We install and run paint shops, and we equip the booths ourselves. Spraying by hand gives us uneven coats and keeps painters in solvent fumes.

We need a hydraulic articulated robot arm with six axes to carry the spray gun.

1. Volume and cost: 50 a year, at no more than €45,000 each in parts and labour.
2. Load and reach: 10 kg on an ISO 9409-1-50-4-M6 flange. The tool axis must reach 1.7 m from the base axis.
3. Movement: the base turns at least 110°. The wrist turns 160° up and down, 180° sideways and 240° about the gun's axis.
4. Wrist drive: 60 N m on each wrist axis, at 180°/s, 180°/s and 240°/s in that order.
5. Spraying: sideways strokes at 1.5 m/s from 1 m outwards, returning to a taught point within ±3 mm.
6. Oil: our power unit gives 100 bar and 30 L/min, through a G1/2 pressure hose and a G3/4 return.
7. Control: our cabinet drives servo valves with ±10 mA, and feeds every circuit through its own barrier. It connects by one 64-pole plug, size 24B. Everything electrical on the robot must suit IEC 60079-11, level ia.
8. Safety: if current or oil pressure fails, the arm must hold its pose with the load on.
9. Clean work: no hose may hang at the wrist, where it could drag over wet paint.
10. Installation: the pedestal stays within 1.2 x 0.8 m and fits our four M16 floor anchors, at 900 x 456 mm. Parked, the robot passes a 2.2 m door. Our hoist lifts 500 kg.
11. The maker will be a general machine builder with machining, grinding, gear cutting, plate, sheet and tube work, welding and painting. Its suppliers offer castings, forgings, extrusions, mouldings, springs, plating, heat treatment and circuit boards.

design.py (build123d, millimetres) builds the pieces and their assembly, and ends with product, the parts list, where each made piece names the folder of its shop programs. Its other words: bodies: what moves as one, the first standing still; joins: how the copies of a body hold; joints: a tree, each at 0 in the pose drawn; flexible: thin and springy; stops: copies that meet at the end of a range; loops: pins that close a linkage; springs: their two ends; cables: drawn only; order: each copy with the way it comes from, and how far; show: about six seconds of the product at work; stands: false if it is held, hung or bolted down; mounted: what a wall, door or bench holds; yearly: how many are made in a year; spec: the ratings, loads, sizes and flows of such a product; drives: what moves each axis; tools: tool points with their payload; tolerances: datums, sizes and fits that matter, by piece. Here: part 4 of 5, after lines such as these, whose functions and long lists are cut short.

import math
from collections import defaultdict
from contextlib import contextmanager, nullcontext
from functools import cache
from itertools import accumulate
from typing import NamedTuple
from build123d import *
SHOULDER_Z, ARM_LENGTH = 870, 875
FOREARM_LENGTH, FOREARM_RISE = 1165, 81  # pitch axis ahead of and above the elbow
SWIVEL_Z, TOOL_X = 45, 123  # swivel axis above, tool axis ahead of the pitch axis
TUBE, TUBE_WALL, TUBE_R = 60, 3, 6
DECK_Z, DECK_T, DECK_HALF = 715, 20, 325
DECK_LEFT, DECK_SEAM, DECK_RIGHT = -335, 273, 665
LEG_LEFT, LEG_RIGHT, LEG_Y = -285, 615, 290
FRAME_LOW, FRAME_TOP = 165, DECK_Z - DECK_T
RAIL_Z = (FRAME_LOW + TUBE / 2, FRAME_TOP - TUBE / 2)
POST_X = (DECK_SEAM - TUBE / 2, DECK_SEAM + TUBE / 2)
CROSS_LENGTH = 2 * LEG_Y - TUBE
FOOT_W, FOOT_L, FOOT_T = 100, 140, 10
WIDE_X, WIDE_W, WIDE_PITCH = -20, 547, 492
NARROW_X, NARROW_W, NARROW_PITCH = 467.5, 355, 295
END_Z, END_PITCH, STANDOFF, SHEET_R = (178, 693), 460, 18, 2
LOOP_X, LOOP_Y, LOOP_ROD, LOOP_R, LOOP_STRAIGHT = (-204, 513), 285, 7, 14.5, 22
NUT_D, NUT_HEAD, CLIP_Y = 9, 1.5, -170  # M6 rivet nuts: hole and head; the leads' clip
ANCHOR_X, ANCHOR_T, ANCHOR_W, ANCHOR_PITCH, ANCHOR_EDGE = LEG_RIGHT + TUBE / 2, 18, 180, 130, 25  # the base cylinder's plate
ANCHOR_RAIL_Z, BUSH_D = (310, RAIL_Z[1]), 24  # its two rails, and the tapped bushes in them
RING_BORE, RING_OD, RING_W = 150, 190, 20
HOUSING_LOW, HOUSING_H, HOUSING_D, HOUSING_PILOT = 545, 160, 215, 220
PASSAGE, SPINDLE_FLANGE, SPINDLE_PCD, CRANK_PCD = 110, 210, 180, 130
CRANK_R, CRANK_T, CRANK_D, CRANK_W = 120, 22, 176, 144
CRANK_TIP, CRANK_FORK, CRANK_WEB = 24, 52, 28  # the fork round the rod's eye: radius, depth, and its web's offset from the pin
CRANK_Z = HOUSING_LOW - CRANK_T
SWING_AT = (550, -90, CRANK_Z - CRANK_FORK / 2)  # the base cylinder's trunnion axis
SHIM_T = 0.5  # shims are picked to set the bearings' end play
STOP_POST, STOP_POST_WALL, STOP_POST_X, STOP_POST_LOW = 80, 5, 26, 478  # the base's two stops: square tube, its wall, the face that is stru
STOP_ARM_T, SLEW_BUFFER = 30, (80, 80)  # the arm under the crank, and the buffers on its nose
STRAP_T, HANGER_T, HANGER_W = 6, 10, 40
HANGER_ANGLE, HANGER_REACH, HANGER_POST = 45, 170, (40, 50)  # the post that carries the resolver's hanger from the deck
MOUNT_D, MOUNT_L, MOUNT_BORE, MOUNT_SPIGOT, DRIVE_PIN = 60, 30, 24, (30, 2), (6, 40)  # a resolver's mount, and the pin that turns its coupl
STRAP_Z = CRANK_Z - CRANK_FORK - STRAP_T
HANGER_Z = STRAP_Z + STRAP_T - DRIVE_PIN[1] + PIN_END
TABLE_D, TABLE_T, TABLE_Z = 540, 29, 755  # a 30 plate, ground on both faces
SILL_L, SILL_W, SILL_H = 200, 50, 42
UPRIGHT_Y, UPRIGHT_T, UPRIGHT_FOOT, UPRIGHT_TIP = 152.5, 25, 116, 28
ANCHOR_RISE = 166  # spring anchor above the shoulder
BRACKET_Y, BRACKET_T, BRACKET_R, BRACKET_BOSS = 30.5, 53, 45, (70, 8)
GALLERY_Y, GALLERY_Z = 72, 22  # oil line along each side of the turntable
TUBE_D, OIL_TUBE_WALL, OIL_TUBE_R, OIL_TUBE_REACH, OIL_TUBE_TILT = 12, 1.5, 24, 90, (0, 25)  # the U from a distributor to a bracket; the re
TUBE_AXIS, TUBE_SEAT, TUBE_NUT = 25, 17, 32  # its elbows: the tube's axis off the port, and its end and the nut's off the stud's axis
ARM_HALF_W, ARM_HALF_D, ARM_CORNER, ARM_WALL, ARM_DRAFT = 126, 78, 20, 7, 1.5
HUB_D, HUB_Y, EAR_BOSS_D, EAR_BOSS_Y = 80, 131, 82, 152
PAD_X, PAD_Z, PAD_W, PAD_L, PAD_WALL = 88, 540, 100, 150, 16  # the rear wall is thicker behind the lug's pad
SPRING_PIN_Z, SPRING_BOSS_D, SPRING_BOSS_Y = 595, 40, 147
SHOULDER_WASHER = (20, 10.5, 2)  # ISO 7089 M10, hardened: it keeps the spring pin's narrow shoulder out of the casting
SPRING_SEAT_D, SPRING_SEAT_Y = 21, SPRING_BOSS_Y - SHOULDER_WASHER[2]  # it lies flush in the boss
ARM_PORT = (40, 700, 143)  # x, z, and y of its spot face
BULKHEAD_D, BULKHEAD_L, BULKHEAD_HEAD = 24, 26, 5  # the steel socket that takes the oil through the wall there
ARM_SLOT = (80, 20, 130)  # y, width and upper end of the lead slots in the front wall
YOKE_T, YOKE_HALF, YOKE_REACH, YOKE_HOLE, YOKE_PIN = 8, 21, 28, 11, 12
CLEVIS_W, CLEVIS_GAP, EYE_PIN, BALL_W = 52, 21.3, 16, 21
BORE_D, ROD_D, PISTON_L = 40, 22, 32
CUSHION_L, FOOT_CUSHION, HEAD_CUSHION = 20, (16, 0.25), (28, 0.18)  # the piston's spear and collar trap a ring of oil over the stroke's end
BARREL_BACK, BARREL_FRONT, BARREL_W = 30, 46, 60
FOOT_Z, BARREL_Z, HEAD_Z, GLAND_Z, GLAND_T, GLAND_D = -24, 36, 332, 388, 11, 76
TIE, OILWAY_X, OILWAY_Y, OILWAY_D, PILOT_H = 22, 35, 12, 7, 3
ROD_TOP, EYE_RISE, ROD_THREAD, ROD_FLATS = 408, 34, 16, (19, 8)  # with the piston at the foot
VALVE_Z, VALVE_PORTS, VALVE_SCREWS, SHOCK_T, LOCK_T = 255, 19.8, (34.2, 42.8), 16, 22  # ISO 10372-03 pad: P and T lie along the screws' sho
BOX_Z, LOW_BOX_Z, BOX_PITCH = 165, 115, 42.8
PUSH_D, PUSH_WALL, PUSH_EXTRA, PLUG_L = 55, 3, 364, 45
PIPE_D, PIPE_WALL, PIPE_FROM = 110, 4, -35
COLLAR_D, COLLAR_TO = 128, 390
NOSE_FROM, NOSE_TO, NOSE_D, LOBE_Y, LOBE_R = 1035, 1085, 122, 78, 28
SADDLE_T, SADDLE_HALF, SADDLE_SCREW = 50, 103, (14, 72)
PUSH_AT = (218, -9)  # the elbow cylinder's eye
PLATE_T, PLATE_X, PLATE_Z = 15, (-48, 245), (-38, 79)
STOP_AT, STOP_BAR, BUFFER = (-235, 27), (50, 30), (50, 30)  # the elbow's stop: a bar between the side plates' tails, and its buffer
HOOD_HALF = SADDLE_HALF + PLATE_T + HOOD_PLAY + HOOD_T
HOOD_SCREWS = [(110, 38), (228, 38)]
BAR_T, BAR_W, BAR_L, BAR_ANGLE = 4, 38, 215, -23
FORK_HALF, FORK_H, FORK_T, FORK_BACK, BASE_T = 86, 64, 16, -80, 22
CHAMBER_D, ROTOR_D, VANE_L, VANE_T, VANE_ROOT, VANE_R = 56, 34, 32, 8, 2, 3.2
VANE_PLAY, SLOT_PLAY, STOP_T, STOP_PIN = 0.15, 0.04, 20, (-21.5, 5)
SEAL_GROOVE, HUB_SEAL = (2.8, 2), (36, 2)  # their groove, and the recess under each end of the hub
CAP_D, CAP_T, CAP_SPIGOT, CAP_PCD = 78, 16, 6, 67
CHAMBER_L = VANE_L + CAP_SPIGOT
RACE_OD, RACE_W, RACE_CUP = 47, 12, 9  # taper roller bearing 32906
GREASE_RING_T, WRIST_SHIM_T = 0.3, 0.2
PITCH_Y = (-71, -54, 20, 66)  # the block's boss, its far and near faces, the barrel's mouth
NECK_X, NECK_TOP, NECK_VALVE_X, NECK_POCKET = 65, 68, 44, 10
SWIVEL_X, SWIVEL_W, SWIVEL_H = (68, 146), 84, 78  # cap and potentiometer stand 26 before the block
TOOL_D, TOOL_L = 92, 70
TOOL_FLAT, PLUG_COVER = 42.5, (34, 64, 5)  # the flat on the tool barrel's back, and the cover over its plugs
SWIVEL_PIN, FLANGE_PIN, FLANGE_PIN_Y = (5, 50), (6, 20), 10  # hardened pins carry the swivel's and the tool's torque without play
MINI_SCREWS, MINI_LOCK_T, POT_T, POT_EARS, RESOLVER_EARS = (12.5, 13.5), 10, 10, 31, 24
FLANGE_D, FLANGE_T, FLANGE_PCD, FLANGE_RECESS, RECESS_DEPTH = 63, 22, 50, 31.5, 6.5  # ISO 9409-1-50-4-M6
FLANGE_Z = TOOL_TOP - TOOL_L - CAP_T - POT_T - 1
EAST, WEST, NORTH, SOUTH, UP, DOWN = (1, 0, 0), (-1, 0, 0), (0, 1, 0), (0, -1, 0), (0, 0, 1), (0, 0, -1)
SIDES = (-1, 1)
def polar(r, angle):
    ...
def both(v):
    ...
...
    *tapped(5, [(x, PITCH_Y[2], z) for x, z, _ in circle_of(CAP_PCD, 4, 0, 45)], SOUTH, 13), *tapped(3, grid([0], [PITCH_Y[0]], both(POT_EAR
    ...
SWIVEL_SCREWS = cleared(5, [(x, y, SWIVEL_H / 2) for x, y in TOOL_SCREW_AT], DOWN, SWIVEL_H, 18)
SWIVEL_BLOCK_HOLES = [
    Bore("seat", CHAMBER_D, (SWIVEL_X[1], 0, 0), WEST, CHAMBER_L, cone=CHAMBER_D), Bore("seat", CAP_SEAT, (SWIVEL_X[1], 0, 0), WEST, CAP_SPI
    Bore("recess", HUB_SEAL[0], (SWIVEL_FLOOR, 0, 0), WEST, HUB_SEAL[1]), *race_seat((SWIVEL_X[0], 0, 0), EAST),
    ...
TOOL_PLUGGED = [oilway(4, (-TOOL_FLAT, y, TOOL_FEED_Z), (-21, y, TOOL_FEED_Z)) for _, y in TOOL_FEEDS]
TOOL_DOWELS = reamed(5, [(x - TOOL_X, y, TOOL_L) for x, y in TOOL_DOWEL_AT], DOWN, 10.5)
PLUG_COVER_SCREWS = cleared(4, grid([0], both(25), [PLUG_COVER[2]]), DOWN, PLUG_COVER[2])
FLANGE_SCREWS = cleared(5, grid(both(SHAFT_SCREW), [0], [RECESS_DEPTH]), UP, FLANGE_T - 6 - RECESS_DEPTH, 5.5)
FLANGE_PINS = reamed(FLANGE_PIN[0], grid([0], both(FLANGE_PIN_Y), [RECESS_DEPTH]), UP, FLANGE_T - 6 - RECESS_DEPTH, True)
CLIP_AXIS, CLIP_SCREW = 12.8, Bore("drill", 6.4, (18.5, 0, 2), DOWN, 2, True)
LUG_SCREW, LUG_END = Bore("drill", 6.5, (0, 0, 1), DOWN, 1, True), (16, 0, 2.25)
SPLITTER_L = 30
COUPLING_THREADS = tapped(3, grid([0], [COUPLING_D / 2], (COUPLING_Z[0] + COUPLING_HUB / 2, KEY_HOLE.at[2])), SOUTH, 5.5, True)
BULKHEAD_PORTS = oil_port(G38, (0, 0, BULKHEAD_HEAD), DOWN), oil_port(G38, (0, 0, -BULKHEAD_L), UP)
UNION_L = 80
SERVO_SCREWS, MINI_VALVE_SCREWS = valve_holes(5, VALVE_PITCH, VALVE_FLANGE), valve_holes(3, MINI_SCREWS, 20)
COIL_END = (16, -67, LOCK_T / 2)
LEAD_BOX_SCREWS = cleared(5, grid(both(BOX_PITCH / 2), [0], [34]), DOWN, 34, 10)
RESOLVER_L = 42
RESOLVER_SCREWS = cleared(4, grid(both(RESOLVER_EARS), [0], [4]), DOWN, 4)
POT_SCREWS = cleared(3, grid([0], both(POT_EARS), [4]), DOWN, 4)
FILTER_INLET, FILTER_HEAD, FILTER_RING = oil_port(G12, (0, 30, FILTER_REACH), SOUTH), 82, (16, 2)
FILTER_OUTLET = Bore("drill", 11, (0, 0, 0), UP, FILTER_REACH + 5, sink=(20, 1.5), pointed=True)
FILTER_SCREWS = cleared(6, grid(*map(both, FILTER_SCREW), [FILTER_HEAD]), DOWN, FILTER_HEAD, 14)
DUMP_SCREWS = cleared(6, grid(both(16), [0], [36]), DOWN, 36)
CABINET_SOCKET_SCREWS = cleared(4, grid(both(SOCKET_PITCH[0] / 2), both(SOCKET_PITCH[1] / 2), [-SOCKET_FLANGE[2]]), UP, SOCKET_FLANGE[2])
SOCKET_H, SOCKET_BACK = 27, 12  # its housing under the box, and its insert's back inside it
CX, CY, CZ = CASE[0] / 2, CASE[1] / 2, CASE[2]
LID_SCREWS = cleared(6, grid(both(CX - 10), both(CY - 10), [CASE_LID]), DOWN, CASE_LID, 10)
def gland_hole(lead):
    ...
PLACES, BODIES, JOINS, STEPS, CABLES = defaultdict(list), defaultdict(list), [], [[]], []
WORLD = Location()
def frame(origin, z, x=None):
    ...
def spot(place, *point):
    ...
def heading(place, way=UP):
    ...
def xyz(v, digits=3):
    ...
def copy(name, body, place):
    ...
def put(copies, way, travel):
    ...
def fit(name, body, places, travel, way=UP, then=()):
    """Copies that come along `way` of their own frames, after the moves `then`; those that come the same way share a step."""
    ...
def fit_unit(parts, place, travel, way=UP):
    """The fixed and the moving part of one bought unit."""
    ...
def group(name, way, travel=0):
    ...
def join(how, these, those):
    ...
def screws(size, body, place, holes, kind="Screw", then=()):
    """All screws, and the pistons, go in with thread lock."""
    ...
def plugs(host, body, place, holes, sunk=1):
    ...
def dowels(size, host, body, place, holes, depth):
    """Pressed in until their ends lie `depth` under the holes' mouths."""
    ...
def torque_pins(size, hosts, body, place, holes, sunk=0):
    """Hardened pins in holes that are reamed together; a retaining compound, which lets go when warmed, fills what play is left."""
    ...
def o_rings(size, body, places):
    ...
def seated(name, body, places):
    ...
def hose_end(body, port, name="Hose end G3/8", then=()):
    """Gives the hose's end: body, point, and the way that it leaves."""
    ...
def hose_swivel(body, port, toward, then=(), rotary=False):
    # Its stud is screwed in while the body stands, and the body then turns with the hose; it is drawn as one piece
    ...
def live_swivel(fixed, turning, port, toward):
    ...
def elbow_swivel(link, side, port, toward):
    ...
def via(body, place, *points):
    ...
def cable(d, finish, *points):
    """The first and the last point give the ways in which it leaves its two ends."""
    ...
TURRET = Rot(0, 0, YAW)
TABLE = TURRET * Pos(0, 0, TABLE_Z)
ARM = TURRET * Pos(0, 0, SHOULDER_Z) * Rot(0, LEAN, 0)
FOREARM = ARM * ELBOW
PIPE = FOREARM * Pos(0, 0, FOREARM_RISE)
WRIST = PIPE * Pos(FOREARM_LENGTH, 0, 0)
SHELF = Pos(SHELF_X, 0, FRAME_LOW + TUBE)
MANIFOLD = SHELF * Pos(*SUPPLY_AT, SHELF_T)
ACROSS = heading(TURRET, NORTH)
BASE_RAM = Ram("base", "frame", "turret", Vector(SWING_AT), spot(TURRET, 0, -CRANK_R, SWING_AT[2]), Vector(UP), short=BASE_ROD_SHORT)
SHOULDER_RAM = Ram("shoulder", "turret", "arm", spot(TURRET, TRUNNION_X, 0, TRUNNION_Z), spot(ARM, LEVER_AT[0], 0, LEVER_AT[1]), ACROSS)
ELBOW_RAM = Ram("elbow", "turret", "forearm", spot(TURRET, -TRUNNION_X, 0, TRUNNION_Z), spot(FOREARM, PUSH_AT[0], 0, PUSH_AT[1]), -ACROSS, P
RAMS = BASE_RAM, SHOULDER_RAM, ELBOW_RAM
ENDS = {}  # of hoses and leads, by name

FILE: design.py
def fit_pedestal():
    def tube(name, origin, along, x=EAST):
        return fit(name, "frame", frame(origin, along, x), 70, UP if along == UP else NORTH)

    def upright_tube(name, x, y, z, facing=EAST):
        return tube(name, (x, y, z), UP, facing)

    def rail(name, x, y, z):
        place = frame((x, y, z), EAST, NORTH)
        return fit(name, "frame", place, 70, EAST if y > 0 else WEST)

    def cross(name, x, z, facing=EAST):
        return fit(name, "frame", frame((x, -CROSS_LENGTH / 2, z), NORTH, facing), 70, EAST)

    def weld_across(name, x, z, ends, facing=EAST):
        made = cross(name, x, z, facing)
        join("weld", made, ends)
        return made

    legs, posts, top, low = {LEG_LEFT: [], LEG_RIGHT: []}, [], [], []
    for s in SIDES:
        with group(f"side frame {s:+}", Vector(0, s, 0), 100) if s < 0 else nullcontext():
            y = s * LEG_Y
            for name, x in (("Left leg", LEG_LEFT), ("Right leg", LEG_RIGHT)):
                if x == LEG_RIGHT:
                    long = [c for z in RAIL_Z for c in rail("Long rail", LEG_LEFT + TUBE / 2, y, z)]
                    first, second = (upright_tube("Frame post", px, y, FRAME_LOW, facing) for px, facing in zip(POST_X, (EAST, WEST)))
                    short = [c for z in RAIL_Z for c in rail("Short rail", POST_X[1] + TUBE / 2, y, z)]
                legs[x] += upright_tube(name, x, y, FOOT_T)
                join("weld", legs[x][-1:], fit("Foot", "frame", Pos(x, y, 0) * Rot(0, 0, 90 + 90 * s), 20, DOWN))
            join("weld", long, legs[LEG_LEFT][-1:] + first)
            join("weld", short, legs[LEG_RIGHT][-1:] + second)
            join("weld", first, second)
            posts, top, low = posts + first, top + [long[1], short[1]], low + [short[0]]
    for z in RAIL_Z:
        weld_across("Cross rail", POST_X[0], z, posts)
        weld_across("End rail", LEG_LEFT, z, legs[LEG_LEFT], WEST)
    weld_across("End rail", LEG_RIGHT, RAIL_Z[0], legs[LEG_RIGHT])
    for z in ANCHOR_RAIL_Z:
        anchor_rail = weld_across("Anchor rail", LEG_RIGHT, z, legs[LEG_RIGHT])
        join("weld", anchor_rail, fit("Anchor bush", "frame", [PLACES["Anchor rail"][-1] * h.place() for h in BUSH_HOLES], TUBE + 5, DOWN))
    join("weld", low, fit("Shelf", "frame", SHELF, 20))
    for name, x, rails, loop_x in (("Deck", 0, top[::2], LOOP_X[0]), ("Bay lid", DECK_SEAM, top[1::2], LOOP_X[1])):
        deck = fit(name, "frame", Pos(x, 0, FRAME_TOP), 20)
        join("weld", deck, rails + fit("Lifting loop", "frame", [Pos(loop_x, y, DECK_Z) for y in both(LOOP_Y)], 20))
    for y, rail_above in zip(both(STOP_POST_Y), top[::2]):
        join("weld", ["Deck-1", rail_above], fit("Stop post", "frame", Pos(STOP_POST_X + STOP_POST / 2, y, STOP_POST_LOW), 20, DOWN))


ANCHOR = frame((ANCHOR_X + ANCHOR_T, SWING_AT[1], ANCHOR_LOW), WEST, SOUTH)


def fit_supply():
    with group("supply block", Vector(UP), 90):
        plugs(fit("Supply manifold", "frame", MANIFOLD, 20), "frame", MANIFOLD, [RETURN_GALLERY])
        valve = MANIFOLD * frame((SX, DUMP_Y, DUMP_Z), EAST, NORTH)
        fit("Dump valve", "frame", valve, 10)
        screws((6, 45), "frame", valve, DUMP_SCREWS)
        ENDS["tank"] = hose_end("frame", MANIFOLD * SUPPLY_RETURN.place(), "Hose end G3/4")
        ENDS["outlets"] = [hose_end("frame", MANIFOLD * h.place()) for h in SUPPLY_OUTLETS]
        strainer = MANIFOLD * frame(SUPPLY_INLET.at, NORTH, DOWN)
        o_rings(FILTER_RING, "frame", strainer * Pos(0, 0, FILTER_OUTLET.sink[1] / 2))
        fit("Pressure filter", "frame", strainer, 16)
        screws((6, 80), "frame", strainer, FILTER_SCREWS)
        ENDS["pump"] = hose_end("frame", strainer * FILTER_INLET.place(), "Hose end G1/2")
    screws((8, 80), "frame", MANIFOLD, SUPPLY_FIXING)
    fit("Accumulator", "frame", MANIFOLD * ACCUMULATOR_PORT.place(), 35, then=[(400, 0, 0)])
    with group("board box", Vector(UP), SOCKET_H + 8):
        fit("Board box", "frame", BOARD_BOX, 10)
        for lead in LEADS:
            h = gland_hole(lead)
            fit(f"Cable gland M{h.d}", "frame", BOARD_BOX * frame(h.at, NORTH, UP), 10)
        fit("Junction board", "frame", JUNCTION, CZ)
        screws((3, 8), "frame", JUNCTION, BOARD_HOLES, then=[(0, 0, CZ)])
        fit("Cabinet socket", "frame", SOCKET, SOCKET_BACK + 3, DOWN)
        screws((4, 12), "frame", SOCKET, CABINET_SOCKET_SCREWS)
    from_front = [(0, 0, CZ), (0, -400, 0)]
    screws((6, 20), "frame", BOARD_BOX, CASE_SCREWS, then=from_front[1:])
    fit("Earth lug", "frame", EARTH, 10, then=from_front)
    screws((6, 12), "frame", EARTH, [LUG_SCREW], "Button screw", from_front)
    lid = BOARD_BOX * Pos(0, 0, CZ)
    fit("Board box lid", "frame", lid, 10, then=from_front[1:])
    screws((6, 20), "frame", lid, LID_SCREWS, then=from_front[1:])
    join("crimp", ["Cross rail-1"], fit("Rivet nut", "frame", PLACES["Cross rail"][0] * CROSS_RAIL_HOLES[0].place(), 15))
    fit("Lead clip", "frame", CLIP, 10)
    screws((6, 16), "frame", CLIP, [CLIP_SCREW], "Button screw")


BOARD_BOX = SHELF * CASE_PLACE
JUNCTION, SOCKET, EARTH = BOARD_BOX * Pos(*BOARD_AT, CASE_BOSS), BOARD_BOX * Pos(*SOCKET_AT, 0), BOARD_BOX * Pos(*EARTH_HOLE.at)
CLIP = Pos(POST_X[0], CLIP_Y + CLIP_SCREW.at[0], FRAME_LOW + TUBE + NUT_HEAD) * Rot(0, 0, -90)


def fit_panels():
    for name, holes in (("Left leg", LEFT_LEG_HOLES), ("Right leg", RIGHT_LEG_HOLES), ("Frame post", FRAME_POST_HOLES), ("End rail", END_RAIL_HOLES), ("Anchor rail", END_RAIL_HOLES)):
        for k, place in enumerate(PLACES[name], 1):
            outside = [place * h.place() for h in holes if round(place.position.Z) in RAIL_Z or abs(spot(place, *h.at).Y) > LEG_Y]
            join("crimp", [f"{name}-{k}"], fit("Rivet nut", "frame", outside, 15))
    for s in SIDES:
        for name, x, pitch in (("Wide panel", WIDE_X, WIDE_PITCH), ("Narrow panel", NARROW_X, NARROW_PITCH)):
            place = frame((x, s * (END_HALF + NUT_HEAD), FRAME_LOW), (0, s, 0), (-s, 0, 0))
            fit(name, "frame", place, 10)
            screws((6, 16), "frame", place, panel_holes(pitch), "Button screw")
    for s, x in zip(SIDES, (LEG_LEFT, LEG_RIGHT)):
        place = frame((x + s * (TUBE / 2 + NUT_HEAD + END_DEPTH), 0, END_Z[0]), (-s, 0, 0), (0, -s, 0))
        fit("Standoff M6x18", "frame", [place * h.place(END_DEPTH) for h in END_PANEL_HOLES], 15)
        fit("End panel", "frame", place, 25, DOWN)
        screws((6, 12), "frame", place, END_PANEL_HOLES, "Button screw")


def fit_cylinder(ram):
    place, body, rod = ram.place, ram.barrel, ram.rod
    tube, head, gland = (place * Pos(0, 0, z) for z in (BARREL_Z, HEAD_Z, GLAND_Z))

    def end_rings(face, rings):
        o_rings(FACE_RING, body, face * Pos(0, 0, -FACE_GROOVE[2] / 2))
        o_rings((rings[0][2], PORT_CORD), body, [face * Pos(x, y, -PORT_RECESS / 2) for x, y, _ in rings])

    foot = fit("Cylinder foot", body, place, 10)
    join("press", foot, fit("Trunnion pin", body, place * frame((0, 0, 0), SOUTH), 85))
    plugs(foot, body, place, [FOOT_CROSS])
    fit("Cushion valve", body, place * FOOT_CAVITY[0].place(), 25)
    end_rings(tube, FOOT_RINGS)
    fit("Cylinder barrel", body, tube, 10)
    screws((6, 70), body, place, FOOT_SCREWS)
    piston = tube * Pos(0, 0, PILOT_H + ram.out)
    with group(f"{ram.name} piston", heading(place), BARREL_L + CUSHION_L + 5):
        fit("Base rod" if ram.short else "Piston rod", rod, piston * Pos(0, 0, PISTON_TOP), 10)
        fit("Piston", rod, piston, ROD_STUD + 3, DOWN)
        seated("Piston seal", rod, [piston * Pos(0, 0, PISTON_L / 2)])
        seated("Guide ring", rod, [piston * Pos(0, 0, z - GUIDE_RING[1] / 2) for z in GUIDE_Z])
    clear = ROD_TOP + ram.out - HEAD_Z + 10
    with group(f"{ram.name} cylinder's head", heading(place), clear):
        plugs(fit("Cylinder head", body, head, 10), body, head, [HEAD_CROSS])
        end_rings(head * Rot(180, 0, 0), HEAD_RINGS)
        fit("Test coupling", body, head * TEST_PORT.place(), 10)
        fit("Cushion valve", body, head * HEAD_CAVITY[0].place(), 30)
        fit("Rod seal", body, gland * Pos(0, 0, -GLAND_SPIGOT[1]) * Pos(0, 0, -ROD_SEAL[2] - 0.25), 30)
    with group(f"{ram.name} cylinder's gland", heading(place), clear):
        join("press", fit("Rod gland", body, gland, 10), fit("Rod wiper", body, gland * Pos(0, 0, GLAND_T - WIPER[1]), 10))
    screws((6, 80), body, gland, GLAND_SCREWS)
    top = place * Pos(0, 0, ROD_TOP + ram.out - ram.short)
    if ram.extra:
        fit("Stud M16x60", rod, top * Pos(0, 0, 30 + NUT_T / 2), 30)
        fit("Lock nut M16", rod, top, 38)
        with group("push tube", heading(place), 30):
            shell = fit("Push tube", rod, top * Pos(0, 0, NUT_T + PLUG_L), 10)
            join("weld", shell, fit("Push tube end", rod, [top * Pos(0, 0, NUT_T + PLUG_L) * Rot(180, 0, 0), top * Pos(0, 0, ram.extra - PLUG_L)], PLUG_SPIGOT + 3))
            join("clamp", shell, fit("Band clamp", rod, top * Pos(0, 0, NUT_T + PLUG_L + 3), PLUG_L + 20, DOWN))
        top *= Pos(0, 0, ram.extra)
    with group(f"{ram.name} rod end", heading(place), 36):
        fit_unit([("Rod end", rod), ("Rod end ball", ram.link)], top * Pos(0, 0, EYE_RISE), 10)
        fit("Lock nut M16", rod, top, 36, DOWN)
    pad = place * frame((BARREL_FRONT, 0, VALVE_Z), EAST, SOUTH if ram.extra else NORTH)  # the elbow cylinder faces the other way, so pressure reaches its pad from the other side
    for name, z in (("Shock valve", 0), ("Lock valve", SHOCK_T), ("Servo valve", SHOCK_T + LOCK_T)):
        fit(name, body, pad * Pos(0, 0, z), 10)
    screws((5, 80), body, PLACES["Servo valve"][-1], SERVO_SCREWS)
    box = place * frame((BARREL_FRONT, 0, BOX_Z if ram.extra else LOW_BOX_Z), EAST, NORTH)
    fit("Lead box" if ram.extra else "Black lead box", body, box, 10)
    screws((5, 35), body, box, LEAD_BOX_SCREWS)


def tube_legs(side):
    """The way in which the oil tubes on one side of the turntable leave their elbows."""
    across, up = polar(1, OIL_TUBE_TILT[side > 0])
    return heading(TABLE, (0, -side * across, up))


def fit_tube_elbow(port):
    fit("Tube elbow", "turret", frame(port.position, heading(port), tube_legs(math.copysign(1, port.position.dot(ACROSS)))), 15)


def fit_oil_tubes():
    # The elbows' nuts crimp their cutting rings on to the tube; ring and nut are drawn with the elbow
    along = heading(TABLE, EAST)
    for s, lift in zip(SIDES, (55, 25)):
        for way in SIDES:
            place = frame(spot(TABLE, way * OIL_TUBE_X, s * GALLERY_Y, GALLERY_Z), along.cross(tube_legs(s)), along)
            elbows = [f"Tube elbow-{k}" for k, elbow in enumerate(PLACES["Tube elbow"], 1) if (elbow.position - place.position).length < OIL_TUBE_X]
            under_the_arm = [Vector(0, 0, lift) - ACROSS * 10 * s, along * 12 * way, ACROSS * 300 * s]
            join("crimp", elbows, fit("Oil tube", "turret", place, TUBE_NUT - TUBE_SEAT + 1, NORTH, under_the_arm))


def fit_brackets(ram, rise, inward):
    """`rise` points from the brackets' feet to the trunnions, `inward` along their oil ports. Gives their frames and holes."""
    brackets = []
    for s in SIDES:
        out = ram.pin * s
        place = frame(ram.foot + out * BRACKET_Y, out, rise.cross(out))
        hand = round(heading(place, EAST).dot(inward))
        with group(f"{ram.name} bracket {s:+}", out, 25):
            bracket = fit("Right bracket" if hand > 0 else "Left bracket", ram.base, place, 10)
            join("press", bracket, fit("Trunnion bush", ram.base, place, 25, DOWN))
            plugs(bracket, ram.base, place, bracket_holes(hand)[4:5])
            feed = place * bracket_holes(hand)[3].place()
            if ram is BASE_RAM:
                ENDS[ram.name, "feed", s] = hose_end(ram.base, feed)
            else:
                fit_tube_elbow(feed)
        brackets.append((place, bracket_holes(hand)))
    return brackets


def mount_cylinder(ram, rise, inward, leave, arrive, way, travel):
    with group(f"{ram.name} cylinder", way, travel):
        fit_cylinder(ram)
        brackets = fit_brackets(ram, rise, inward)
        pipe_cylinder(ram, brackets, leave, arrive)
    for place, holes in brackets:
        screws((10, 120), ram.base, place, holes[:2])


def pipe_cylinder(ram, brackets, leave, arrive):
    """Swivels on the brackets' bosses and on the head; each way is an angle from the rod toward the valve, one for each side."""
    for s, (place, holes), a, b in zip(SIDES, brackets, leave, arrive):
        def way(angle):
            return heading(ram.place * Rot(0, angle, 0))
        # The lower swivel stands on the trunnion axis, so its body swings with the barrel and the hose between them keeps its shape.
        ENDS[ram.name, s] = live_swivel(ram.base, ram.barrel, place * holes[2].place(), way(a)), hose_swivel(ram.barrel, ram.place * Pos(0, 0, HEAD_Z) * HEAD_PORTS[s > 0].place(), way(b))


def fit_resolver(fixed, moving, foot):
    """On its mount, which stands on `foot`; a bellows joins it to the drive pin."""
    inner, outer = COUPLING_THREADS
    fit("Bellows coupling", moving, foot, 15)
    fit("Set screw M3x5", moving, foot * inner.place(SHAFT_FLAT), 8)
    fit("Resolver mount", fixed, foot, MOUNT_L + 3)
    fit_unit([("Resolver", fixed), ("Resolver shaft", moving)], foot * Pos(0, 0, MOUNT_L), 15)
    screws((4, 40), fixed, foot * Pos(0, 0, MOUNT_L), RESOLVER_SCREWS)
    fit("Set screw M3x5", moving, foot * outer.place(SHAFT_FLAT), MOUNT_D / 2)
    fit("Taper plug", fixed, foot * KEY_THREAD.place(), 12)


def fit_pin(name, body, place, grip, clip="Circlip 16", then=()):
    fit(name, body, place, grip + 8, then=then)
    seated(clip, body, [place * Pos(0, 0, -grip - 0.35) * Rot(180, 0, 0)])

def fit_base():
    housing = Pos(0, 0, HOUSING_LOW)
    rings = ("Base bearing outer", "frame"), ("Base bearing inner", "turret")
    fit("Bearing housing", "frame", housing, 170, DOWN)
    screws((10, 40), "frame", Pos(0, 0, FRAME_TOP), HOUSING_SCREWS, "Countersunk screw")
    fit_unit(rings, housing * Pos(0, 0, HOUSING_H - RING_W), 40)
    spindle = fit("Spindle", "turret", TURRET * housing, 190)
    fit_unit(rings, housing, 30, DOWN)
    crank = TURRET * Pos(0, 0, CRANK_Z)
    join("press", spindle, fit("Dowel 10x40", "turret", crank * Pos(0, CRANK_PCD / 2, 0.5), 25, DOWN))
    with group("crank", Vector(DOWN), 25):
        fork = fit("Crank", "turret", crank, 10)
        dowels((5, 20), fork, "turret", crank, CRANK_HOLES[-2:], 20 - STRAP_T)
        fit("Base shim", "turret", crank * Pos(0, 0, CRANK_T - SHIM_T), 10)
    screws((10, 30), "turret", crank, CRANK_SCREWS)
    with group("stop arm", Vector(DOWN), 20):
        stop_arm = fit("Stop arm", "turret", crank, 10)
        join("glue", stop_arm, fit("Dowel 16x40", "turret", [crank * h.place(STOP_ARM_T + 14) for h in STOP_ARM_DOWELS], STOP_ARM_T + 17))  # with retaining compound, as their holes are open below
        fit("Slew buffer", "turret", [crank * h.place() for h in SLEW_THREADS], 33)
    screws((8, 45), "turret", crank, STOP_ARM_SCREWS)
    with group("base drive", Vector(EAST), 640):
        fit("Anchor plate", "frame", ANCHOR, 10)
        mount_cylinder(BASE_RAM, Vector(WEST), Vector(NORTH), (-55, -55), (-125, -125), Vector(WEST), 20)
    screws((12, 45), "frame", ANCHOR, ANCHOR_SCREWS, "Countersunk screw")
    fit_pin("Crank pin", "turret", crank * Pos(0, -CRANK_R, CRANK_TOP), CRANK_TOP + CRANK_FORK, then=[(-70, -60, 0), (0, -300, 0)])
    strap = TURRET * Pos(0, 0, STRAP_Z)
    with group("resolver strap", Vector(DOWN), 10):
        join("press", fit("Resolver strap", "turret", strap, 10), fit("Drive pin", "turret", BASE_RESOLVER, 10))
    screws((6, 20), "turret", strap, STRAP_SCREWS)
    fit("Hanger post", "frame", HANGER_POST_AT * Pos(0, 0, HANGER_Z + HANGER_T), 20, DOWN)
    screws((10, 40), "frame", Pos(0, 0, FRAME_TOP), HANGER_POST_SCREWS, "Countersunk screw")
    hanger = Pos(0, 0, HANGER_Z) * Rot(0, 0, HANGER_ANGLE)
    arm = fit("Resolver hanger", "frame", hanger, 25, DOWN)
    screws((8, 30), "frame", hanger, HANGER_SCREWS)
    dowels((5, 20), arm, "frame", hanger, HANGER_DOWELS, 20)
    fit_resolver("frame", "turret", BASE_RESOLVER)
    join("press", spindle, fit("Dowel 10x40", "turret", TABLE * Pos(-70, 0, -TABLE_T - 15), 20))
    fit("Turntable", "turret", TABLE, 30)
    screws((12, 45), "turret", TABLE, TABLE_SCREWS, "Countersunk screw")
    screws((8, 12), "turret", TABLE, [TABLE_THREAD], "Blanking screw")
    for s in SIDES:
        place = TABLE * Pos(0, s * GALLERY_Y, 0) * Rot(0, 0, 90 - 90 * s)
        with group(f"distributor {s:+}", Vector(UP), 110):
            fit("Distributor", "turret", place, 10)
            for h in DISTRIBUTOR_PORTS[:2]:
                fit_tube_elbow(place * h.place())
            ENDS["riser", s] = hose_end("turret", place * DISTRIBUTOR_PORTS[2].place())
            ENDS["spindle", s] = hose_swivel("turret", place * DISTRIBUTOR_PORTS[3].place(), DOWN, rotary=True)
        screws((6, 45), "turret", place, DISTRIBUTOR_SCREWS)


def fit_roller(name, fixed, moving, face):
    """A bearing behind its grease ring; `face` is its outer face, and looks inward."""
    fit("Grease ring" if name == "Shoulder" else f"{name} grease ring", moving, face, 28, DOWN)
    fit_unit([(f"{name} bearing outer", fixed), (f"{name} bearing inner", moving)], face, 28, DOWN)


def bulkhead(side):
    return ARM * frame((ARM_PORT[0], side * ARM_PORT[2], ARM_PORT[1]), (0, side, 0))


def fit_arm():
    mount_cylinder(SHOULDER_RAM, Vector(UP), heading(TURRET, WEST), (32, 32), (125, 125), Vector(UP), 20)
    lug, sills = ARM * Pos(PAD_X, 0, PAD_Z), [TABLE * Pos(0, s * UPRIGHT_Y, 0) * Rot(0, 0, 90 + 90 * s) for s in SIDES]
    feet = []
    with group("lower arm", heading(ARM, WEST), 150):
        arm = fit("Lower arm", "arm", ARM, 10)
        join("press", arm, fit("Dowel 10x40", "arm", lug * LEVER_DOWEL.place(40), 30))
        fit("Shoulder lug", "arm", lug, 20, EAST)
        screws((10, 35), "arm", lug, LEVER_SCREWS)
        fit("Stop buffer", "arm", lug * BUFFER_THREAD.place(), 28)
        cover = ARM * frame((-ARM_HALF_D, 0, 0), WEST, SOUTH)
        fit("Arm cover", "arm", cover, 10)
        screws((5, 8), "arm", cover, COVER_SCREWS, "Cover screw")
        for s, sill in zip(SIDES, sills):
            stub = fit("Shoulder stub", "arm", ARM * frame((0, s * HUB_Y, 0), (0, s, 0)), 32)
            join("press", arm, stub)
            side = TURRET * frame((0, s * (UPRIGHT_Y + UPRIGHT_T / 2), SHOULDER_Z), (0, -s, 0), (s, 0, 0))
            if s > 0:
                join("press", stub, fit("Drive pin", "arm", SHOULDER_RESOLVER, 25))
            floor = side * Pos(0, 0, UPRIGHT_T - RACE_SEAT)
            fit_roller("Shoulder", "turret", "arm", floor * Pos(0, 0, SHIM_T))
            with group(f"upright {s:+}", ACROSS * s, 40):
                feet.append(fit("Sill", "turret", sill, 10))
                dowels((8, 40), feet[-1], "turret", sill, UPRIGHT_DOWELS, 40 - DOWEL_DEPTH)
                post = fit("Resolver upright" if s > 0 else "Upright", "turret", side, DOWEL_DEPTH + 3, NORTH)
                fit("Grease nipple", "turret", side * (EDGE_NIPPLE if s > 0 else AXIS_NIPPLE).place(), 10)
                if s > 0:
                    join("press", post, fit("Pin seal", "turret", side * Pos(0, 0, MOUNT_SEAT), UPRIGHT_T))
                screws((6, 12), "turret", sill, [SILL_THREAD], "Button screw")
                screws((12, 45), "turret", sill, UPRIGHT_SCREWS)
                fit("Shoulder shim", "turret", floor, RACE_SEAT + 3)
            fit("Bulkhead socket", "arm", bulkhead(s), BULKHEAD_L + 6)
            ENDS["arm inside", s] = hose_swivel("arm", bulkhead(s) * BULKHEAD_PORTS[1].place(), heading(ARM, DOWN), [ACROSS * -50 * s, heading(ARM) * 400])
    for foot, sill in zip(feet, sills):
        dowels((8, 40), foot, "turret", sill, SILL_DOWELS, SILL_H + DOWEL_DEPTH)
        screws((10, 60), "turret", sill, SILL_SCREWS)
    fit_pin("Eye pin", "arm", lug * frame((LEVER_EYE[0], -CLEVIS_W / 2, LEVER_EYE[1]), SOUTH), CLEVIS_W)
    fit_resolver("turret", "arm", SHOULDER_RESOLVER)
    mount_cylinder(ELBOW_RAM, Vector(UP), heading(TURRET, EAST), (35, 23), (130, 160), heading(ARM, WEST), 60)
    fit_oil_tubes()
    shelf = ELBOW_RAM.place * Pos(BARREL_FRONT, 0, LOW_BOX_Z - LEAD_SCREWS[0].at[2])
    fit("Lead bracket", "elbow barrel", shelf, 10, EAST)
    screws((5, 12), "elbow barrel", shelf, LEAD_SCREWS)
    fit("Panel socket", "elbow barrel", [shelf * h.place() for h in LEAD_SOCKETS], 60, then=[heading(shelf, EAST) * 200])
    fit("Panel nut", "elbow barrel", [shelf * Pos(*h.point(LEAD_T)) for h in LEAD_SOCKETS], 26, then=[heading(shelf, EAST) * 200])
    for place in COLUMN_PLACES:
        fit("Turntable post", "turret", TABLE * place, 10)
        screws((8, 40), "turret", TABLE * place, COLUMN_SCREWS)


BASE_RESOLVER = Rot(0, 0, HANGER_ANGLE) * frame((0, 0, HANGER_Z), DOWN, EAST)
SHOULDER_RESOLVER = TURRET * frame((0, UPRIGHT_Y + UPRIGHT_T / 2, SHOULDER_Z), NORTH, UP)
ELBOW_RESOLVER = ARM * frame((0, EAR_BOSS_Y + EAR_CAP_T, ARM_LENGTH), NORTH, EAST)
TERMINALS = ARM * frame((0, -EAR_BOSS_Y, ARM_LENGTH), SOUTH, EAST) * Rot(0, 0, -BAR_ANGLE)


def fit_forearm():
    saddles = PIPE, PIPE * Pos(PUSH_AT[0], 0, 0)
    with group("forearm", heading(ARM), 160):
        root = fit("Root saddle", "forearm", saddles[0], 10)
        dowels((10, 20), root, "forearm", saddles[0], [SADDLE_DOWEL], PIPE_WALL + 1 - SADDLE_ARCH - PIPE_D / 2)
        fit("Near side plate", "forearm", FOREARM * frame((0, SADDLE_HALF + PLATE_T, 0), SOUTH, EAST), 10, DOWN)
        fit("Eye saddle", "forearm", saddles[1], 10, SOUTH)
        fit("Stop bar", "forearm", FOREARM * frame((STOP_AT[0], SADDLE_HALF, STOP_BAR_Z), SOUTH, EAST), 10)
        fit("Far side plate", "forearm", FOREARM * frame((0, -SADDLE_HALF, 0), SOUTH, EAST), 10)
        for name, hand in (("Near side plate", -1), ("Far side plate", 1)):
            screws((8, 20), "forearm", PLACES[name][0], side_plate_screws(hand))
            join("glue", [f"{name}-1"], fit("Hood pad", "forearm", [FOREARM * frame((x, -hand * (SADDLE_HALF + PLATE_T), z), (0, -hand, 0)) for x, z in HOOD_SCREWS], 5))
        with group("forearm tube", heading(PIPE), 70):
            pipe = fit("Forearm tube", "forearm", PIPE * frame((PIPE_FROM, 0, 0), EAST, DOWN), 10)
            join("weld", pipe, fit("Forearm collar", "forearm", PIPE * frame((COLLAR_TO - COLLAR_L, 0, 0), EAST), NOSE_TO - COLLAR_TO + COLLAR_L))
            join("weld", pipe, fit("Forearm nose", "forearm", NOSE, NOSE_L))
        for name, place, size, holes in (("Elbow manifold", saddles[0], (8, 100), MANIFOLD_SCREWS), ("Saddle cap", saddles[1], (8, 60), CLAMP_SCREWS)):
            join("clamp", pipe, fit(name, "forearm", place, 60))
            screws(size, "forearm", place, holes)
        ENDS["manifold"] = [hose_end("forearm", PIPE * h.place(), "Hose end G1/8") for h in MANIFOLD_OUTLETS]
    for s in SIDES:
        with group(f"elbow stub {s:+}", ACROSS * s, 85):
            stub = fit("Elbow stub", "forearm", FOREARM * frame((0, -s * (SADDLE_HALF + PLATE_T), 0), (0, -s, 0)), 10)
            fit_roller("Elbow", "arm", "forearm", ARM * frame((0, s * ELBOW_RACE_Y, ARM_LENGTH), (0, -s, 0)))
            if s > 0:
                join("press", stub, fit("Drive pin", "forearm", ELBOW_RESOLVER, 25))
        join("clamp", root, stub)
    screws((8, 45), "forearm", saddles[0], PINCH_SCREWS)
    fit("Shim ring", "arm", ARM * frame((0, -ELBOW_RACE_Y, ARM_LENGTH), SOUTH), 10)
    fit("Terminal bar", "arm", TERMINALS, 10)
    for name, place, length in (("Ear cap", ARM * frame((0, -EAR_BOSS_Y - BAR_T, ARM_LENGTH), SOUTH, EAST), 20), ("Resolver cap", ELBOW_RESOLVER * Pos(0, 0, -EAR_CAP_T), 16)):
        fit(name, "arm", place, 14)
        screws((5, length), "arm", place, EAR_CAP_SCREWS)
    fit_resolver("arm", "forearm", ELBOW_RESOLVER)
    fit("Terminal box", "arm", TERMINALS, 40, EAST)
    screws((5, 12), "arm", TERMINALS, BAR_SCREWS)
    fit_pin("Eye pin", "forearm", FOREARM * frame((PUSH_AT[0], CLEVIS_W / 2, PUSH_AT[1]), NORTH), CLEVIS_W, then=[heading(FOREARM, EAST) * 120, ACROSS * -300])
    with group("hood", heading(FOREARM), 200):
        join("weld", fit("Hood roof", "forearm", FOREARM, 10), fit("Hood side", "forearm", frame_of_hood(1), 10, DOWN) + fit("Hood side", "forearm", frame_of_hood(-1), 10))
    fit("Wing screw", "forearm", [FOREARM * frame((x, s * HOOD_HALF, z), (0, s, 0), UP) for s in SIDES for x, z in HOOD_SCREWS], 16)
    for s in SIDES:
        ENDS["arm outside", s] = elbow_swivel("arm", s, bulkhead(s) * BULKHEAD_PORTS[0].place(), heading(ARM * Rot(0, -98, 0)))
        ENDS["hood", s] = elbow_swivel("forearm", s, PIPE * MANIFOLD_INLETS[s < 0].place(), heading(FOREARM * Rot(0, 107, 0)))


NOSE = PIPE * frame((NOSE_FROM, 0, 0), EAST, NORTH)


def frame_of_hood(side):
    return FOREARM * frame((0, HOOD_HALF if side > 0 else -HOOD_IN, 0), SOUTH, EAST)


SPRINGS, YOKES = [], []


def fit_yoke(body, place, way, travel):
    with group(f"bushed {body}", heading(place, way), travel):
        yoke = fit("Spring yoke", body, place, 10)
        join("press", yoke, fit("Yoke bush", body, place, YOKE_T + 3, DOWN))
    return yoke


def fit_springs():
    for s in SIDES:
        low, high = spot(TURRET, 0, s * UPRIGHT_Y, SHOULDER_Z + ANCHOR_RISE), spot(ARM, 0, s * UPRIGHT_Y, SPRING_PIN_Z)
        run, out = (high - low).normalized(), ACROSS * s
        lower, upper = (frame(at - out * YOKE_T / 2, out, way.cross(out)) for at, way in ((low, run), (high, -run)))
        names = [f"{'near' if s < 0 else 'far'} {end} yoke" for end in ("lower", "upper")]
        yoke = fit_yoke(names[0], lower, NORTH, 50)
        fit_pin("Anchor pin", "turret", frame(low + out * UPRIGHT_T / 2, out), UPRIGHT_T, "Circlip 12")
        with group(names[1], out, 20):
            seat = ARM * frame((0, s * SPRING_SEAT_Y, SPRING_PIN_Z), (0, s, 0))
            fit("Shoulder screw", "arm", seat * Pos(0, 0, SHOULDER_WASHER[2]), 10)  # tightened to 25 N m
            fit_yoke(names[1], upper, DOWN, 28)
            fit("Shoulder washer", "arm", seat, 18, DOWN)
        YOKES.append((*names, low, high))
        for x in both(YOKE_HALF):
            start = spot(lower, x, HOOK_INSET, YOKE_T / 2)
            spring = copy("Balance spring", names[0], frame(start, run, out))
            put([spring], out, 40)
            join("linked", yoke, [spring])
            SPRINGS.append({"copy": spring, "from": [names[0], xyz(start)], "to": [names[1], xyz(start + run * SPRING_L)]})


def fit_vane_works(name, shaft, place, inner, outer, mouth, body):
    """Stop, shaft, vane, cap and both bearings of one vane actuator; `mouth` is the cap's frame and `body` the chamber's piece."""
    away, edgewise, stop = heading(mouth), Rot(90, 0, 0), mouth * Pos(0, 0, -CAP_SPIGOT - VANE_L / 2)
    fit("Hub seal", outer, mouth * Pos(0, 0, -CHAMBER_L - HUB_SEAL[1]), 45)
    join("press", body, fit("Dowel 5x40", outer, stop * Pos(*STOP_PIN, -20), 45))
    with group(f"{name} stop", away, 45):
        fit("Vane stop" if name == "tool" else f"{name.capitalize()} stop", outer, stop, 10)
        seated("NBR stop seal", outer, [stop * edgewise])
    with group(f"{name} shaft", away, shaft.ends[1] - shaft.ends[0]):
        fit(f"{name.capitalize()} shaft", inner, place, 10)
        seated("O-ring 26.5x2", inner, [place * Pos(0, 0, z) for z in shaft.seals])
        with group(f"{name} vane", heading(place, EAST), 20):
            fit("Vane", inner, place * Pos(0, 0, shaft.vane), 10)
            seated("NBR vane seal", inner, [place * Pos(0, 0, shaft.vane) * edgewise])
    with group(f"{name} cap", away, 45):
        fit("Vane cap", outer, mouth, 10)
        seated("O-ring 55x2", outer, [mouth * Pos(0, 0, -2.75)])
        fit("Hub seal", outer, mouth * Pos(0, 0, HUB_SEAL[1] - CAP_SPIGOT) * Rot(180, 0, 0), 5)
    screws((5, 65 if name == "pitch" else 20), outer, mouth, CAP_SCREWS)
    for z, way in zip(shaft.clips, (DOWN, UP)):
        face = place * frame((0, 0, z), way, EAST)
        fit_unit([("Wrist bearing outer", outer), ("Wrist bearing inner", inner)], face * Pos(0, 0, -RACE_W), 40)
        fit("Wrist grease ring", inner, face * Pos(0, 0, -RACE_W), 30)
        fit("Wrist shim", inner, face * Pos(0, 0, GREASE_RING_T), 30)
        seated("Circlip 30", inner, [face * Pos(0, 0, CLIP_GAP + 0.05)])


def fit_potentiometer(place, inner, outer, shaft):
    join("press", [shaft], fit_unit([("Potentiometer", outer), ("Potentiometer rotor", inner)], place, 28)[1:])
    screws((3, 10), outer, place, POT_SCREWS)


def fit_wrist_valve(body, place):
    fit("Wrist lock valve", body, place, 10)
    fit("Wrist valve", body, place * Pos(0, 0, MINI_LOCK_T), 10)
    screws((3, 35), body, place * Pos(0, 0, MINI_LOCK_T), MINI_VALVE_SCREWS)


PITCH_AXIS, ROLL_AXIS, TOOL_AXIS = WRIST * frame((0, 0, 0), NORTH, WEST), WRIST * frame((0, 0, SWIVEL_Z), EAST, NORTH), WRIST * Pos(TOOL_X, 0, 0)


def fit_wrist():
    def small_rings(body, place, holes):
        o_rings(SMALL_RING, body, [place * h.place(SMALL_RECESS[1] / 2) for h in holes if h.sink == SMALL_RECESS])

    dowels((5, 20), ["Forearm nose-1"], "forearm", NOSE, NOSE_DOWELS, 10)
    with group("wrist", heading(WRIST, EAST), 50):
        block_ = fit("Pitch block", "pitch", WRIST, 10)
        plugs(block_, "pitch", WRIST, NECK_PLUGGED)
        mouth = PITCH_AXIS * Pos(0, 0, PITCH_Y[3])
        fit_vane_works("pitch", PITCH_SHAFT, PITCH_AXIS, "forearm", "pitch", mouth, fit("Pitch barrel", "pitch", mouth, 10))
        fit_potentiometer(WRIST * frame((0, PITCH_Y[0], 0), SOUTH, EAST), "forearm", "pitch", "Pitch shaft-1")
        for y, way, _ in NECK_FACES:
            fit_wrist_valve("pitch", WRIST * frame((NECK_VALVE_X, y, SWIVEL_Z), -Vector(way), EAST))
        small_rings("pitch", WRIST, PITCH_BLOCK_HOLES)
        head = WRIST * Pos(0, 0, SWIVEL_Z)
        with group("swivel", heading(WRIST, EAST), 20):
            mouth = ROLL_AXIS * Pos(0, 0, SWIVEL_X[1])
            fit_vane_works("swivel", SWIVEL_SHAFT, ROLL_AXIS, "pitch", "swivel", mouth, fit("Swivel block", "swivel", head, 10))
            fit_potentiometer(mouth * Pos(0, 0, CAP_T), "pitch", "swivel", "Swivel shaft-1")
        screws((5, 35), "pitch", WRIST, NECK_SCREWS)
        torque_pins(SWIVEL_PIN, [*block_, "Swivel shaft-1"], "pitch", WRIST, [NECK_PIN])
        small_rings("swivel", head, SWIVEL_BLOCK_HOLES)
        with group("tool axis", heading(WRIST, DOWN), 13):
            barrel_at = TOOL_AXIS * Pos(0, 0, TOOL_MOUTH)
            barrel, mouth = fit("Tool barrel", "swivel", barrel_at, 10), barrel_at * Rot(180, 0, 0)
            plugs(barrel, "swivel", barrel_at, TOOL_PLUGGED)
            cover = barrel_at * frame((-TOOL_FLAT, 0, TOOL_L / 2), WEST, NORTH)
            fit("Plug cover", "swivel", cover, 10)
            screws((4, 12), "swivel", cover, PLUG_COVER_SCREWS)
            dowels((5, 20), barrel, "swivel", barrel_at, TOOL_DOWELS, 10)
            fit_vane_works("tool", TOOL_SHAFT, TOOL_AXIS, "tool", "swivel", mouth, barrel)
            fit_potentiometer(mouth * Pos(0, 0, CAP_T), "tool", "swivel", "Tool shaft-1")
            fit("Tool flange", "tool", FLANGE, 10, DOWN)
            screws((5, 12), "tool", FLANGE, FLANGE_SCREWS)
            torque_pins(FLANGE_PIN, ["Tool flange-1", "Tool shaft-1"], "tool", FLANGE, FLANGE_PINS, 0.5)
        screws((5, 70), "swivel", head, SWIVEL_SCREWS)
        cheeks = [WRIST * frame((0, s * FORK_HALF, 0), (0, s, 0), EAST) for s in SIDES]
        for s, place in zip(SIDES, cheeks):
            with group(f"cheek {s:+}", heading(place), 10):
                cheek = fit("Wrist cheek", "forearm", place, 10)
                plugs(cheek, "forearm", place, CHEEK_WAYS)
                dowels((5, 20), cheek, "forearm", place, CHEEK_DOWELS, 12)
                small_rings("forearm", place, CHEEK_HOLES)
                o_rings((7.5, 1.5), "forearm", [place * h.place(0.55) for h in CHEEK_HOLES[-2:]])
            screws((5, 20), "forearm", place, CHEEK_SHAFT_SCREWS)
            screws((4, 20), "forearm", place, CHEEK_SMALL_SCREWS)
            if s < 0:
                with group("wrist base", heading(WRIST, NORTH), 10):
                    fit("Wrist base", "forearm", WRIST, 10)
                    fit_wrist_valve("forearm", WRIST * frame((FORK_BACK, BASE_VALVE_Y, 0), WEST, NORTH))
                    fit("Lead splitter", "forearm", SPLITTER, 10)
                    ENDS["wrist"] = [hose_end("forearm", WRIST * h.place(), "Hose end G1/8") for h in BASE_INLETS]
            screws((6, 30), "forearm", place, CHEEK_SCREWS)
            screws((4, 25), "forearm", place, CHEEK_MIDDLE_SCREW)
    screws((6, 50), "forearm", NOSE, NOSE_SCREWS)


FLANGE, SPLITTER = TOOL_AXIS * Pos(0, 0, FLANGE_Z - FLANGE_T), WRIST * SPLITTER_THREAD.place()

fit_pedestal()
fit_supply()
fit_base()
fit_arm()
fit_forearm()
fit_springs()
fit_wrist()
fit_panels()
UNION_PLACE = frame((177, -159, 12.3), (0.6, 0.3, 0.75))
fit("Hose union", "frame", UNION_PLACE, 20)
ENDS["floor"] = "frame", spot(UNION_PLACE, 0, 0, UNION_L), heading(UNION_PLACE)


# ================================================================ hoses and leads
HOSE_D, LINE_D, SMALL_HOSE_D = 19, 17, 9

BLACK, RED = "black rubber", "#c8401e plastic"


def end(body, place, point, way):
    return body, spot(place, *point), heading(place, way)


def lay_hoses():
    for s in SIDES:
        for ram, bow in ((BASE_RAM, [(-106, s * 92, 175)]), (SHOULDER_RAM, [(125, s * 95, 215)]), (ELBOW_RAM, [(65, 95, 185)] if s > 0 else [(125, -92, 205)])):
            low, high = ENDS[ram.name, s]
            cable(HOSE_D, BLACK, low, *via(ram.barrel, ram.place, *bow), high)
        cable(LINE_D, BLACK, ENDS["riser", s], *via("arm", ARM, (0, s * 70, 110), (30, s * 90, 400)), ENDS["arm inside", s])
        low, high = ENDS["arm outside", s], ENDS["hood", s]
        cable(HOSE_D, BLACK, low, *via(low[0], TURRET, (183, s * 184, 1531), (163, s * 195, 1623)), high)  # its bow is the slack for the elbow's whole range
    outlets = ENDS["outlets"]
    cable(LINE_D, BLACK, outlets[0], *via("frame", WORLD, (200, 35, 300), (78, 12, 355), (46, 2, 440), (40, 0, 530)), ENDS["spindle", -1])
    cable(LINE_D, BLACK, outlets[1], *via("frame", WORLD, (200, 58, 262), (50, 54, 325), (2, 46, 440), (8, 40, 530)), ENDS["spindle", 1])
    cable(LINE_D, BLACK, outlets[2], *via("frame", WORLD, (305, 145, 360, UP), (380, 160, 435), (510, 155, 435, EAST)), ENDS["base", "feed", -1])
    cable(LINE_D, BLACK, outlets[3], *via("frame", WORLD, (265, 150, 390, UP), (380, 150, 560), (510, 140, 578, EAST)), ENDS["base", "feed", 1])
    cable(22, BLACK, ENDS["pump"], *via("frame", WORLD, (270, 218, 288), (165, 215, 245), (120, 215, 110)), ("frame", Vector(-20, 215, 11), Vector(EAST)))
    cable(27, BLACK, ENDS["tank"], *via("frame", WORLD, (200, 100, 250, WEST), (105, 110, 160, DOWN), (200, 105, 70, EAST), (325, 15, 100), (305, -85, 125)), ENDS["floor"])
    for a, b, y in zip(ENDS["manifold"], ENDS["wrist"][::-1], both(24)):
        cable(SMALL_HOSE_D, BLACK, a, *via("forearm", PIPE, (-105, y, 35, DOWN), (-45, y, -15, EAST), (500, y - 12, -15)), b)


def lay_leads():
    def board(circuit, row=1):
        return end("frame", JUNCTION, (LANE_X[circuit], row * PLUG_ROW, 10), UP)

    def through_gland(lead):
        """From the plug nearest to its gland; its other circuits branch off there."""
        x, y, z = gland_hole(lead).at
        nearest, *others = sorted((name for name in CIRCUITS if CIRCUITS[name][0] == lead), key=lambda name: abs(LANE_X[name] - x))
        for name in others:
            cable(3, BLACK, board(name), end("frame", BOARD_BOX, (x, y - 6, z), SOUTH))
        return [board(nearest), *via("frame", BOARD_BOX, (x, y - 18, z, NORTH), (x, y + 26, z, NORTH))]

    def through_spindle(k):
        """Five leads side by side, from the board to the turntable."""
        y, (u, v) = 46 - 12 * k, ((6, -2), (6, 4.5), (0, 6.2), (-6, 3.5), (-3, -3.4))[k]
        return [
            *through_gland(list(LEADS)[k]), *via("frame", CLIP, (u, 12, CLIP_AXIS + v, SOUTH), (u, -12, CLIP_AXIS + v, SOUTH)),
            *via("frame", WORLD, (50, -100 - 10 * k, 280), (-50, y - 22, 360), (*polar(44, 118 + 17 * k), 470, UP), (*polar(40, 118 + 17 * k), 545, UP)),
            *via("turret", TURRET, (-38, 24 - 12 * k, 735, UP)),
        ]

    front, rear, coil_y = ELBOW_RAM.place, SHOULDER_RAM.place, COIL_END[0]
    coil_x, servo_x = BARREL_FRONT + SHOCK_T + COIL_END[2], BARREL_FRONT + SHOCK_T + LOCK_T + 42
    for name, x in LANE_X.items():
        cable(3, BLACK, end("frame", SOCKET, (0.45 * x, 0, SOCKET_BACK), UP), *via("frame", SOCKET, (0.72 * x - SOCKET_AT[0] / 2, 20, 42)), board(name, -1))
    cable(3.5, "#7a9a20 plastic", end("frame", SOCKET, (-49, -8, SOCKET_BACK), UP), *via("frame", SOCKET, (-63, -8, 25, WEST)), end("frame", EARTH, LUG_END, EAST))
    cable(LEADS["dump valve"], BLACK, *through_gland("dump valve"), *via("frame", WORLD, (358, -25, 312, UP), (390, -5, 338), (520, 20, 345), (545, 95, 392)), end("frame", MANIFOLD, (SX + 19, DUMP_Y, DUMP_Z + 90), UP))
    cable(LEADS["base valves"], BLACK, *through_gland("base valves"), *via("frame", WORLD, (350, -75, 322), (420, -165, 375), (512, -175, 460, UP)), end("base barrel", BASE_RAM.place, (63, 0, LOW_BOX_Z - 36), DOWN))
    cable(LEADS["base resolver"], BLACK, *through_gland("base resolver"), *via("frame", WORLD, (220, -60, 305), (50, -12, 325)), end("frame", BASE_RESOLVER, (0, 0, MOUNT_L + RESOLVER_L), UP))
    for ram in RAMS[:2]:
        cable(5, BLACK, end(ram.barrel, ram.place, (servo_x, 0, VALVE_Z - 42), DOWN), end(ram.barrel, ram.place, (74, -8, LOW_BOX_Z + 36), UP))
        cable(5, BLACK, end(ram.barrel, ram.place, (coil_x, coil_y, VALVE_Z + COIL_END[1]), DOWN), end(ram.barrel, ram.place, (coil_x, coil_y, LOW_BOX_Z + 36), UP))
    cable(7, BLACK, end("elbow barrel", front, (servo_x, 0, VALVE_Z + 42), UP), *via("elbow barrel", front, (servo_x + 14, 20, VALVE_Z + 66), (servo_x + 24, 38, 270), (120, 24, 180)), end("elbow barrel", front, (96, 18, 126), UP))
    cable(5, RED, end("elbow barrel", front, (coil_x, -coil_y, VALVE_Z - COIL_END[1]), UP), *via("elbow barrel", front, (95, -20, 342), (138, -26, 280), (122, -22, 205)), end("elbow barrel", front, (80, -18, 188), EAST))
    cable(5, RED, end("elbow barrel", front, (80, -18, 144), EAST), end("elbow barrel", front, (96, -18, 126), UP))
    for k, d, finish, y in ((1, 5, RED, 18), (2, 7, BLACK, -18)):
        cable(d, finish, *through_spindle(k), *via("turret", TURRET, (-70, y / 3, 795, WEST), (-140, y / 3, 793, WEST), (-225, y, 777), (-288, y, 850)), end("elbow barrel", front, (96, -y, 88), DOWN))
    cable(7, BLACK, *through_spindle(0), *via("turret", TURRET, (-20, 0, 815), (65, 0, 795), (140, 0, 792), (230, 0, 778), (272, 0, 830)), end("shoulder barrel", rear, (63, 0, LOW_BOX_Z - 36), DOWN))
    cable(6, BLACK, *through_spindle(3), *via("turret", TURRET, (-42, -12, 800), (-52, 25, 828), (-57, 80, 805), (-57, 135, 762, NORTH), (-57, 180, 762, NORTH), (-15, 262, 820)), end("turret", SHOULDER_RESOLVER, (0, 0, MOUNT_L + RESOLVER_L), UP))
    cable(11, BLACK, *through_spindle(4), *via("turret", TURRET, (-44, -34, 800), (-60, -62, 850)), *via("arm", ARM, (-84, -ARM_SLOT[0], -5), (-76, -ARM_SLOT[0], 70), (-50, -ARM_SLOT[0], 150), (-15, -60, 500), (10, -50, 640), (70, -62, 690), (104, -132, 745)),
          end("arm", TERMINALS, (125, -66, -13), SOUTH))  # the box's leads keep beside the ear, out of the hood's sweep
    cable(5, BLACK, end("arm", TERMINALS, (158, -66, -13), SOUTH), *via("arm", ARM, (140, -139, 770), (88, -100, 728), (80, 100, 735), (62, 200, 775), (15, 262, 845)), end("arm", ELBOW_RESOLVER, (0, 0, MOUNT_L + RESOLVER_L), UP))
    splitter = end("forearm", SPLITTER, (0, 0, SPLITTER_L), UP)
    cable(9, BLACK, end("arm", TERMINALS, (142, -66, -13), SOUTH), *via("arm", ARM, (135, -145, 790), (82, -118, 755), (58, -65, 790)),
          *via("forearm", FOREARM, (-100, 30, 0), (-125, 5, 70), (-45, 0, FOREARM_RISE + 20, EAST), (500, -8, FOREARM_RISE + 22)), splitter)
    cable(3, BLACK, splitter, *via("forearm", WRIST, (-142, 8, -10)), end("forearm", WRIST, (FORK_BACK - MINI_LOCK_T - 31, BASE_VALVE_Y, 0), WEST))
    _, y, z = LEAD_HOLE.at
    harness = [splitter, *via("forearm", WRIST, (-210, y, -14), (-226, y, 3, UP), (-206, y, z, EAST), (FORK_BACK - 5, y, z, EAST), (FORK_BACK + BASE_T - 1, y, z, EAST))]  # the slack lies in the tube
    cable(3, BLACK, *harness, *via("forearm", WRIST, (-48, -30, 20), (-47, -64, 8)), end("pitch", WRIST, (-27, PITCH_Y[0] - 5, 0), WEST))
    for y, over in ((PITCH_Y[2] + MINI_LOCK_T + 26, 25), (PITCH_Y[1] - MINI_LOCK_T - 26, -55)):
        cable(3, BLACK, *harness, *via("pitch", WRIST, (-35, over / 2 - 8, 42), (0, over, 52)), end("pitch", WRIST, (NECK_VALVE_X - 9, y, SWIVEL_Z), WEST))
    under = via("pitch", WRIST, (-46, -15, -10), (0, -25, -46), (52, -35, -46))
    cable(3, BLACK, *harness, *under, *via("swivel", WRIST, (70, -12, -78)), end("swivel", WRIST, (TOOL_X - 27, 0, FLANGE_Z + 6), WEST))
    cable(3, BLACK, *harness, *under, *via("swivel", WRIST, (95, -54, -5), (154, -52, 40)), end("swivel", WRIST, (SWIVEL_X[1] + CAP_T + 5, -27, SWIVEL_Z), SOUTH))


lay_hoses()
lay_leads()


def placed(name, part):
    return [place * part for place in PLACES[name]]


if __name__ == "__main__":
    assembly = Compound(children=[
        *placed("Left leg", make_left_leg()),  # Left leg
        *placed("Foot", make_foot()),  # Foot
        *placed("Long rail", make_long_rail()),  # Long rail
        *placed("Frame post", make_frame_post()),  # Frame post
        *placed("Short rail", make_short_rail()),  # Short rail
        *placed("Right leg", make_right_leg()),  # Right leg
        *placed("Cross rail", make_cross_rail()),  # Cross rail
        *placed("End rail", make_end_rail()),  # End rail
        *placed("Anchor rail", make_anchor_rail()),  # Anchor rail
        *placed("Anchor bush", make_anchor_bush()),  # Anchor bush
        *placed("Anchor plate", make_anchor_plate()),  # Anchor plate
        *placed("Shelf", make_shelf()),  # Shelf
        *placed("Deck", make_deck()),  # Deck
        *placed("Bay lid", make_bay_lid()),  # Bay lid
        *placed("Stop post", make_stop_post()),  # Stop post
        *placed("Bearing housing", make_bearing_housing()),  # Bearing housing
        *placed("Spindle", make_spindle()),  # Spindle
        *placed("Crank", make_crank()),  # Crank
        *placed("Crank pin", make_crank_pin()),  # Crank pin
        *placed("Stop arm", make_stop_arm()),  # Stop arm
        *placed("Base shim", make_base_shim()),  # Base shim
        *placed("Cylinder foot", make_cylinder_foot()),  # Cylinder foot
        *placed("Trunnion pin", make_trunnion_pin()),  # Trunnion pin
        *placed("Cylinder barrel", make_cylinder_barrel()),  # Cylinder barrel
        *placed("Piston rod", make_piston_rod()),  # Piston rod
        *placed("Base rod", make_base_rod()),  # Base rod
        *placed("Piston", make_piston()),  # Piston
        *placed("Cylinder head", make_cylinder_head()),  # Cylinder head
        *placed("Rod gland", make_rod_gland()),  # Rod gland
        *placed("Left bracket", make_left_bracket()),  # Left bracket
        *placed("Right bracket", make_right_bracket()),  # Right bracket
        *placed("Resolver strap", make_resolver_strap()),  # Resolver strap
        *placed("Resolver hanger", make_resolver_hanger()),  # Resolver hanger
        *placed("Hanger post", make_hanger_post()),  # Hanger post
        *placed("Resolver mount", make_resolver_mount()),  # Resolver mount
        *placed("Drive pin", make_drive_pin()),  # Drive pin
        *placed("Turntable", make_turntable()),  # Turntable
        *placed("Distributor", make_distributor()),  # Distributor
        *placed("Oil tube", make_oil_tube()),  # Oil tube
        *placed("Supply manifold", make_supply_manifold()),  # Supply manifold
        *placed("Junction board", make_junction_board()),  # Junction board
        *placed("Lower arm", make_lower_arm()),  # Lower arm
        *placed("Arm cover", make_arm_cover()),  # Arm cover
        *placed("Shoulder lug", make_shoulder_lug()),  # Shoulder lug
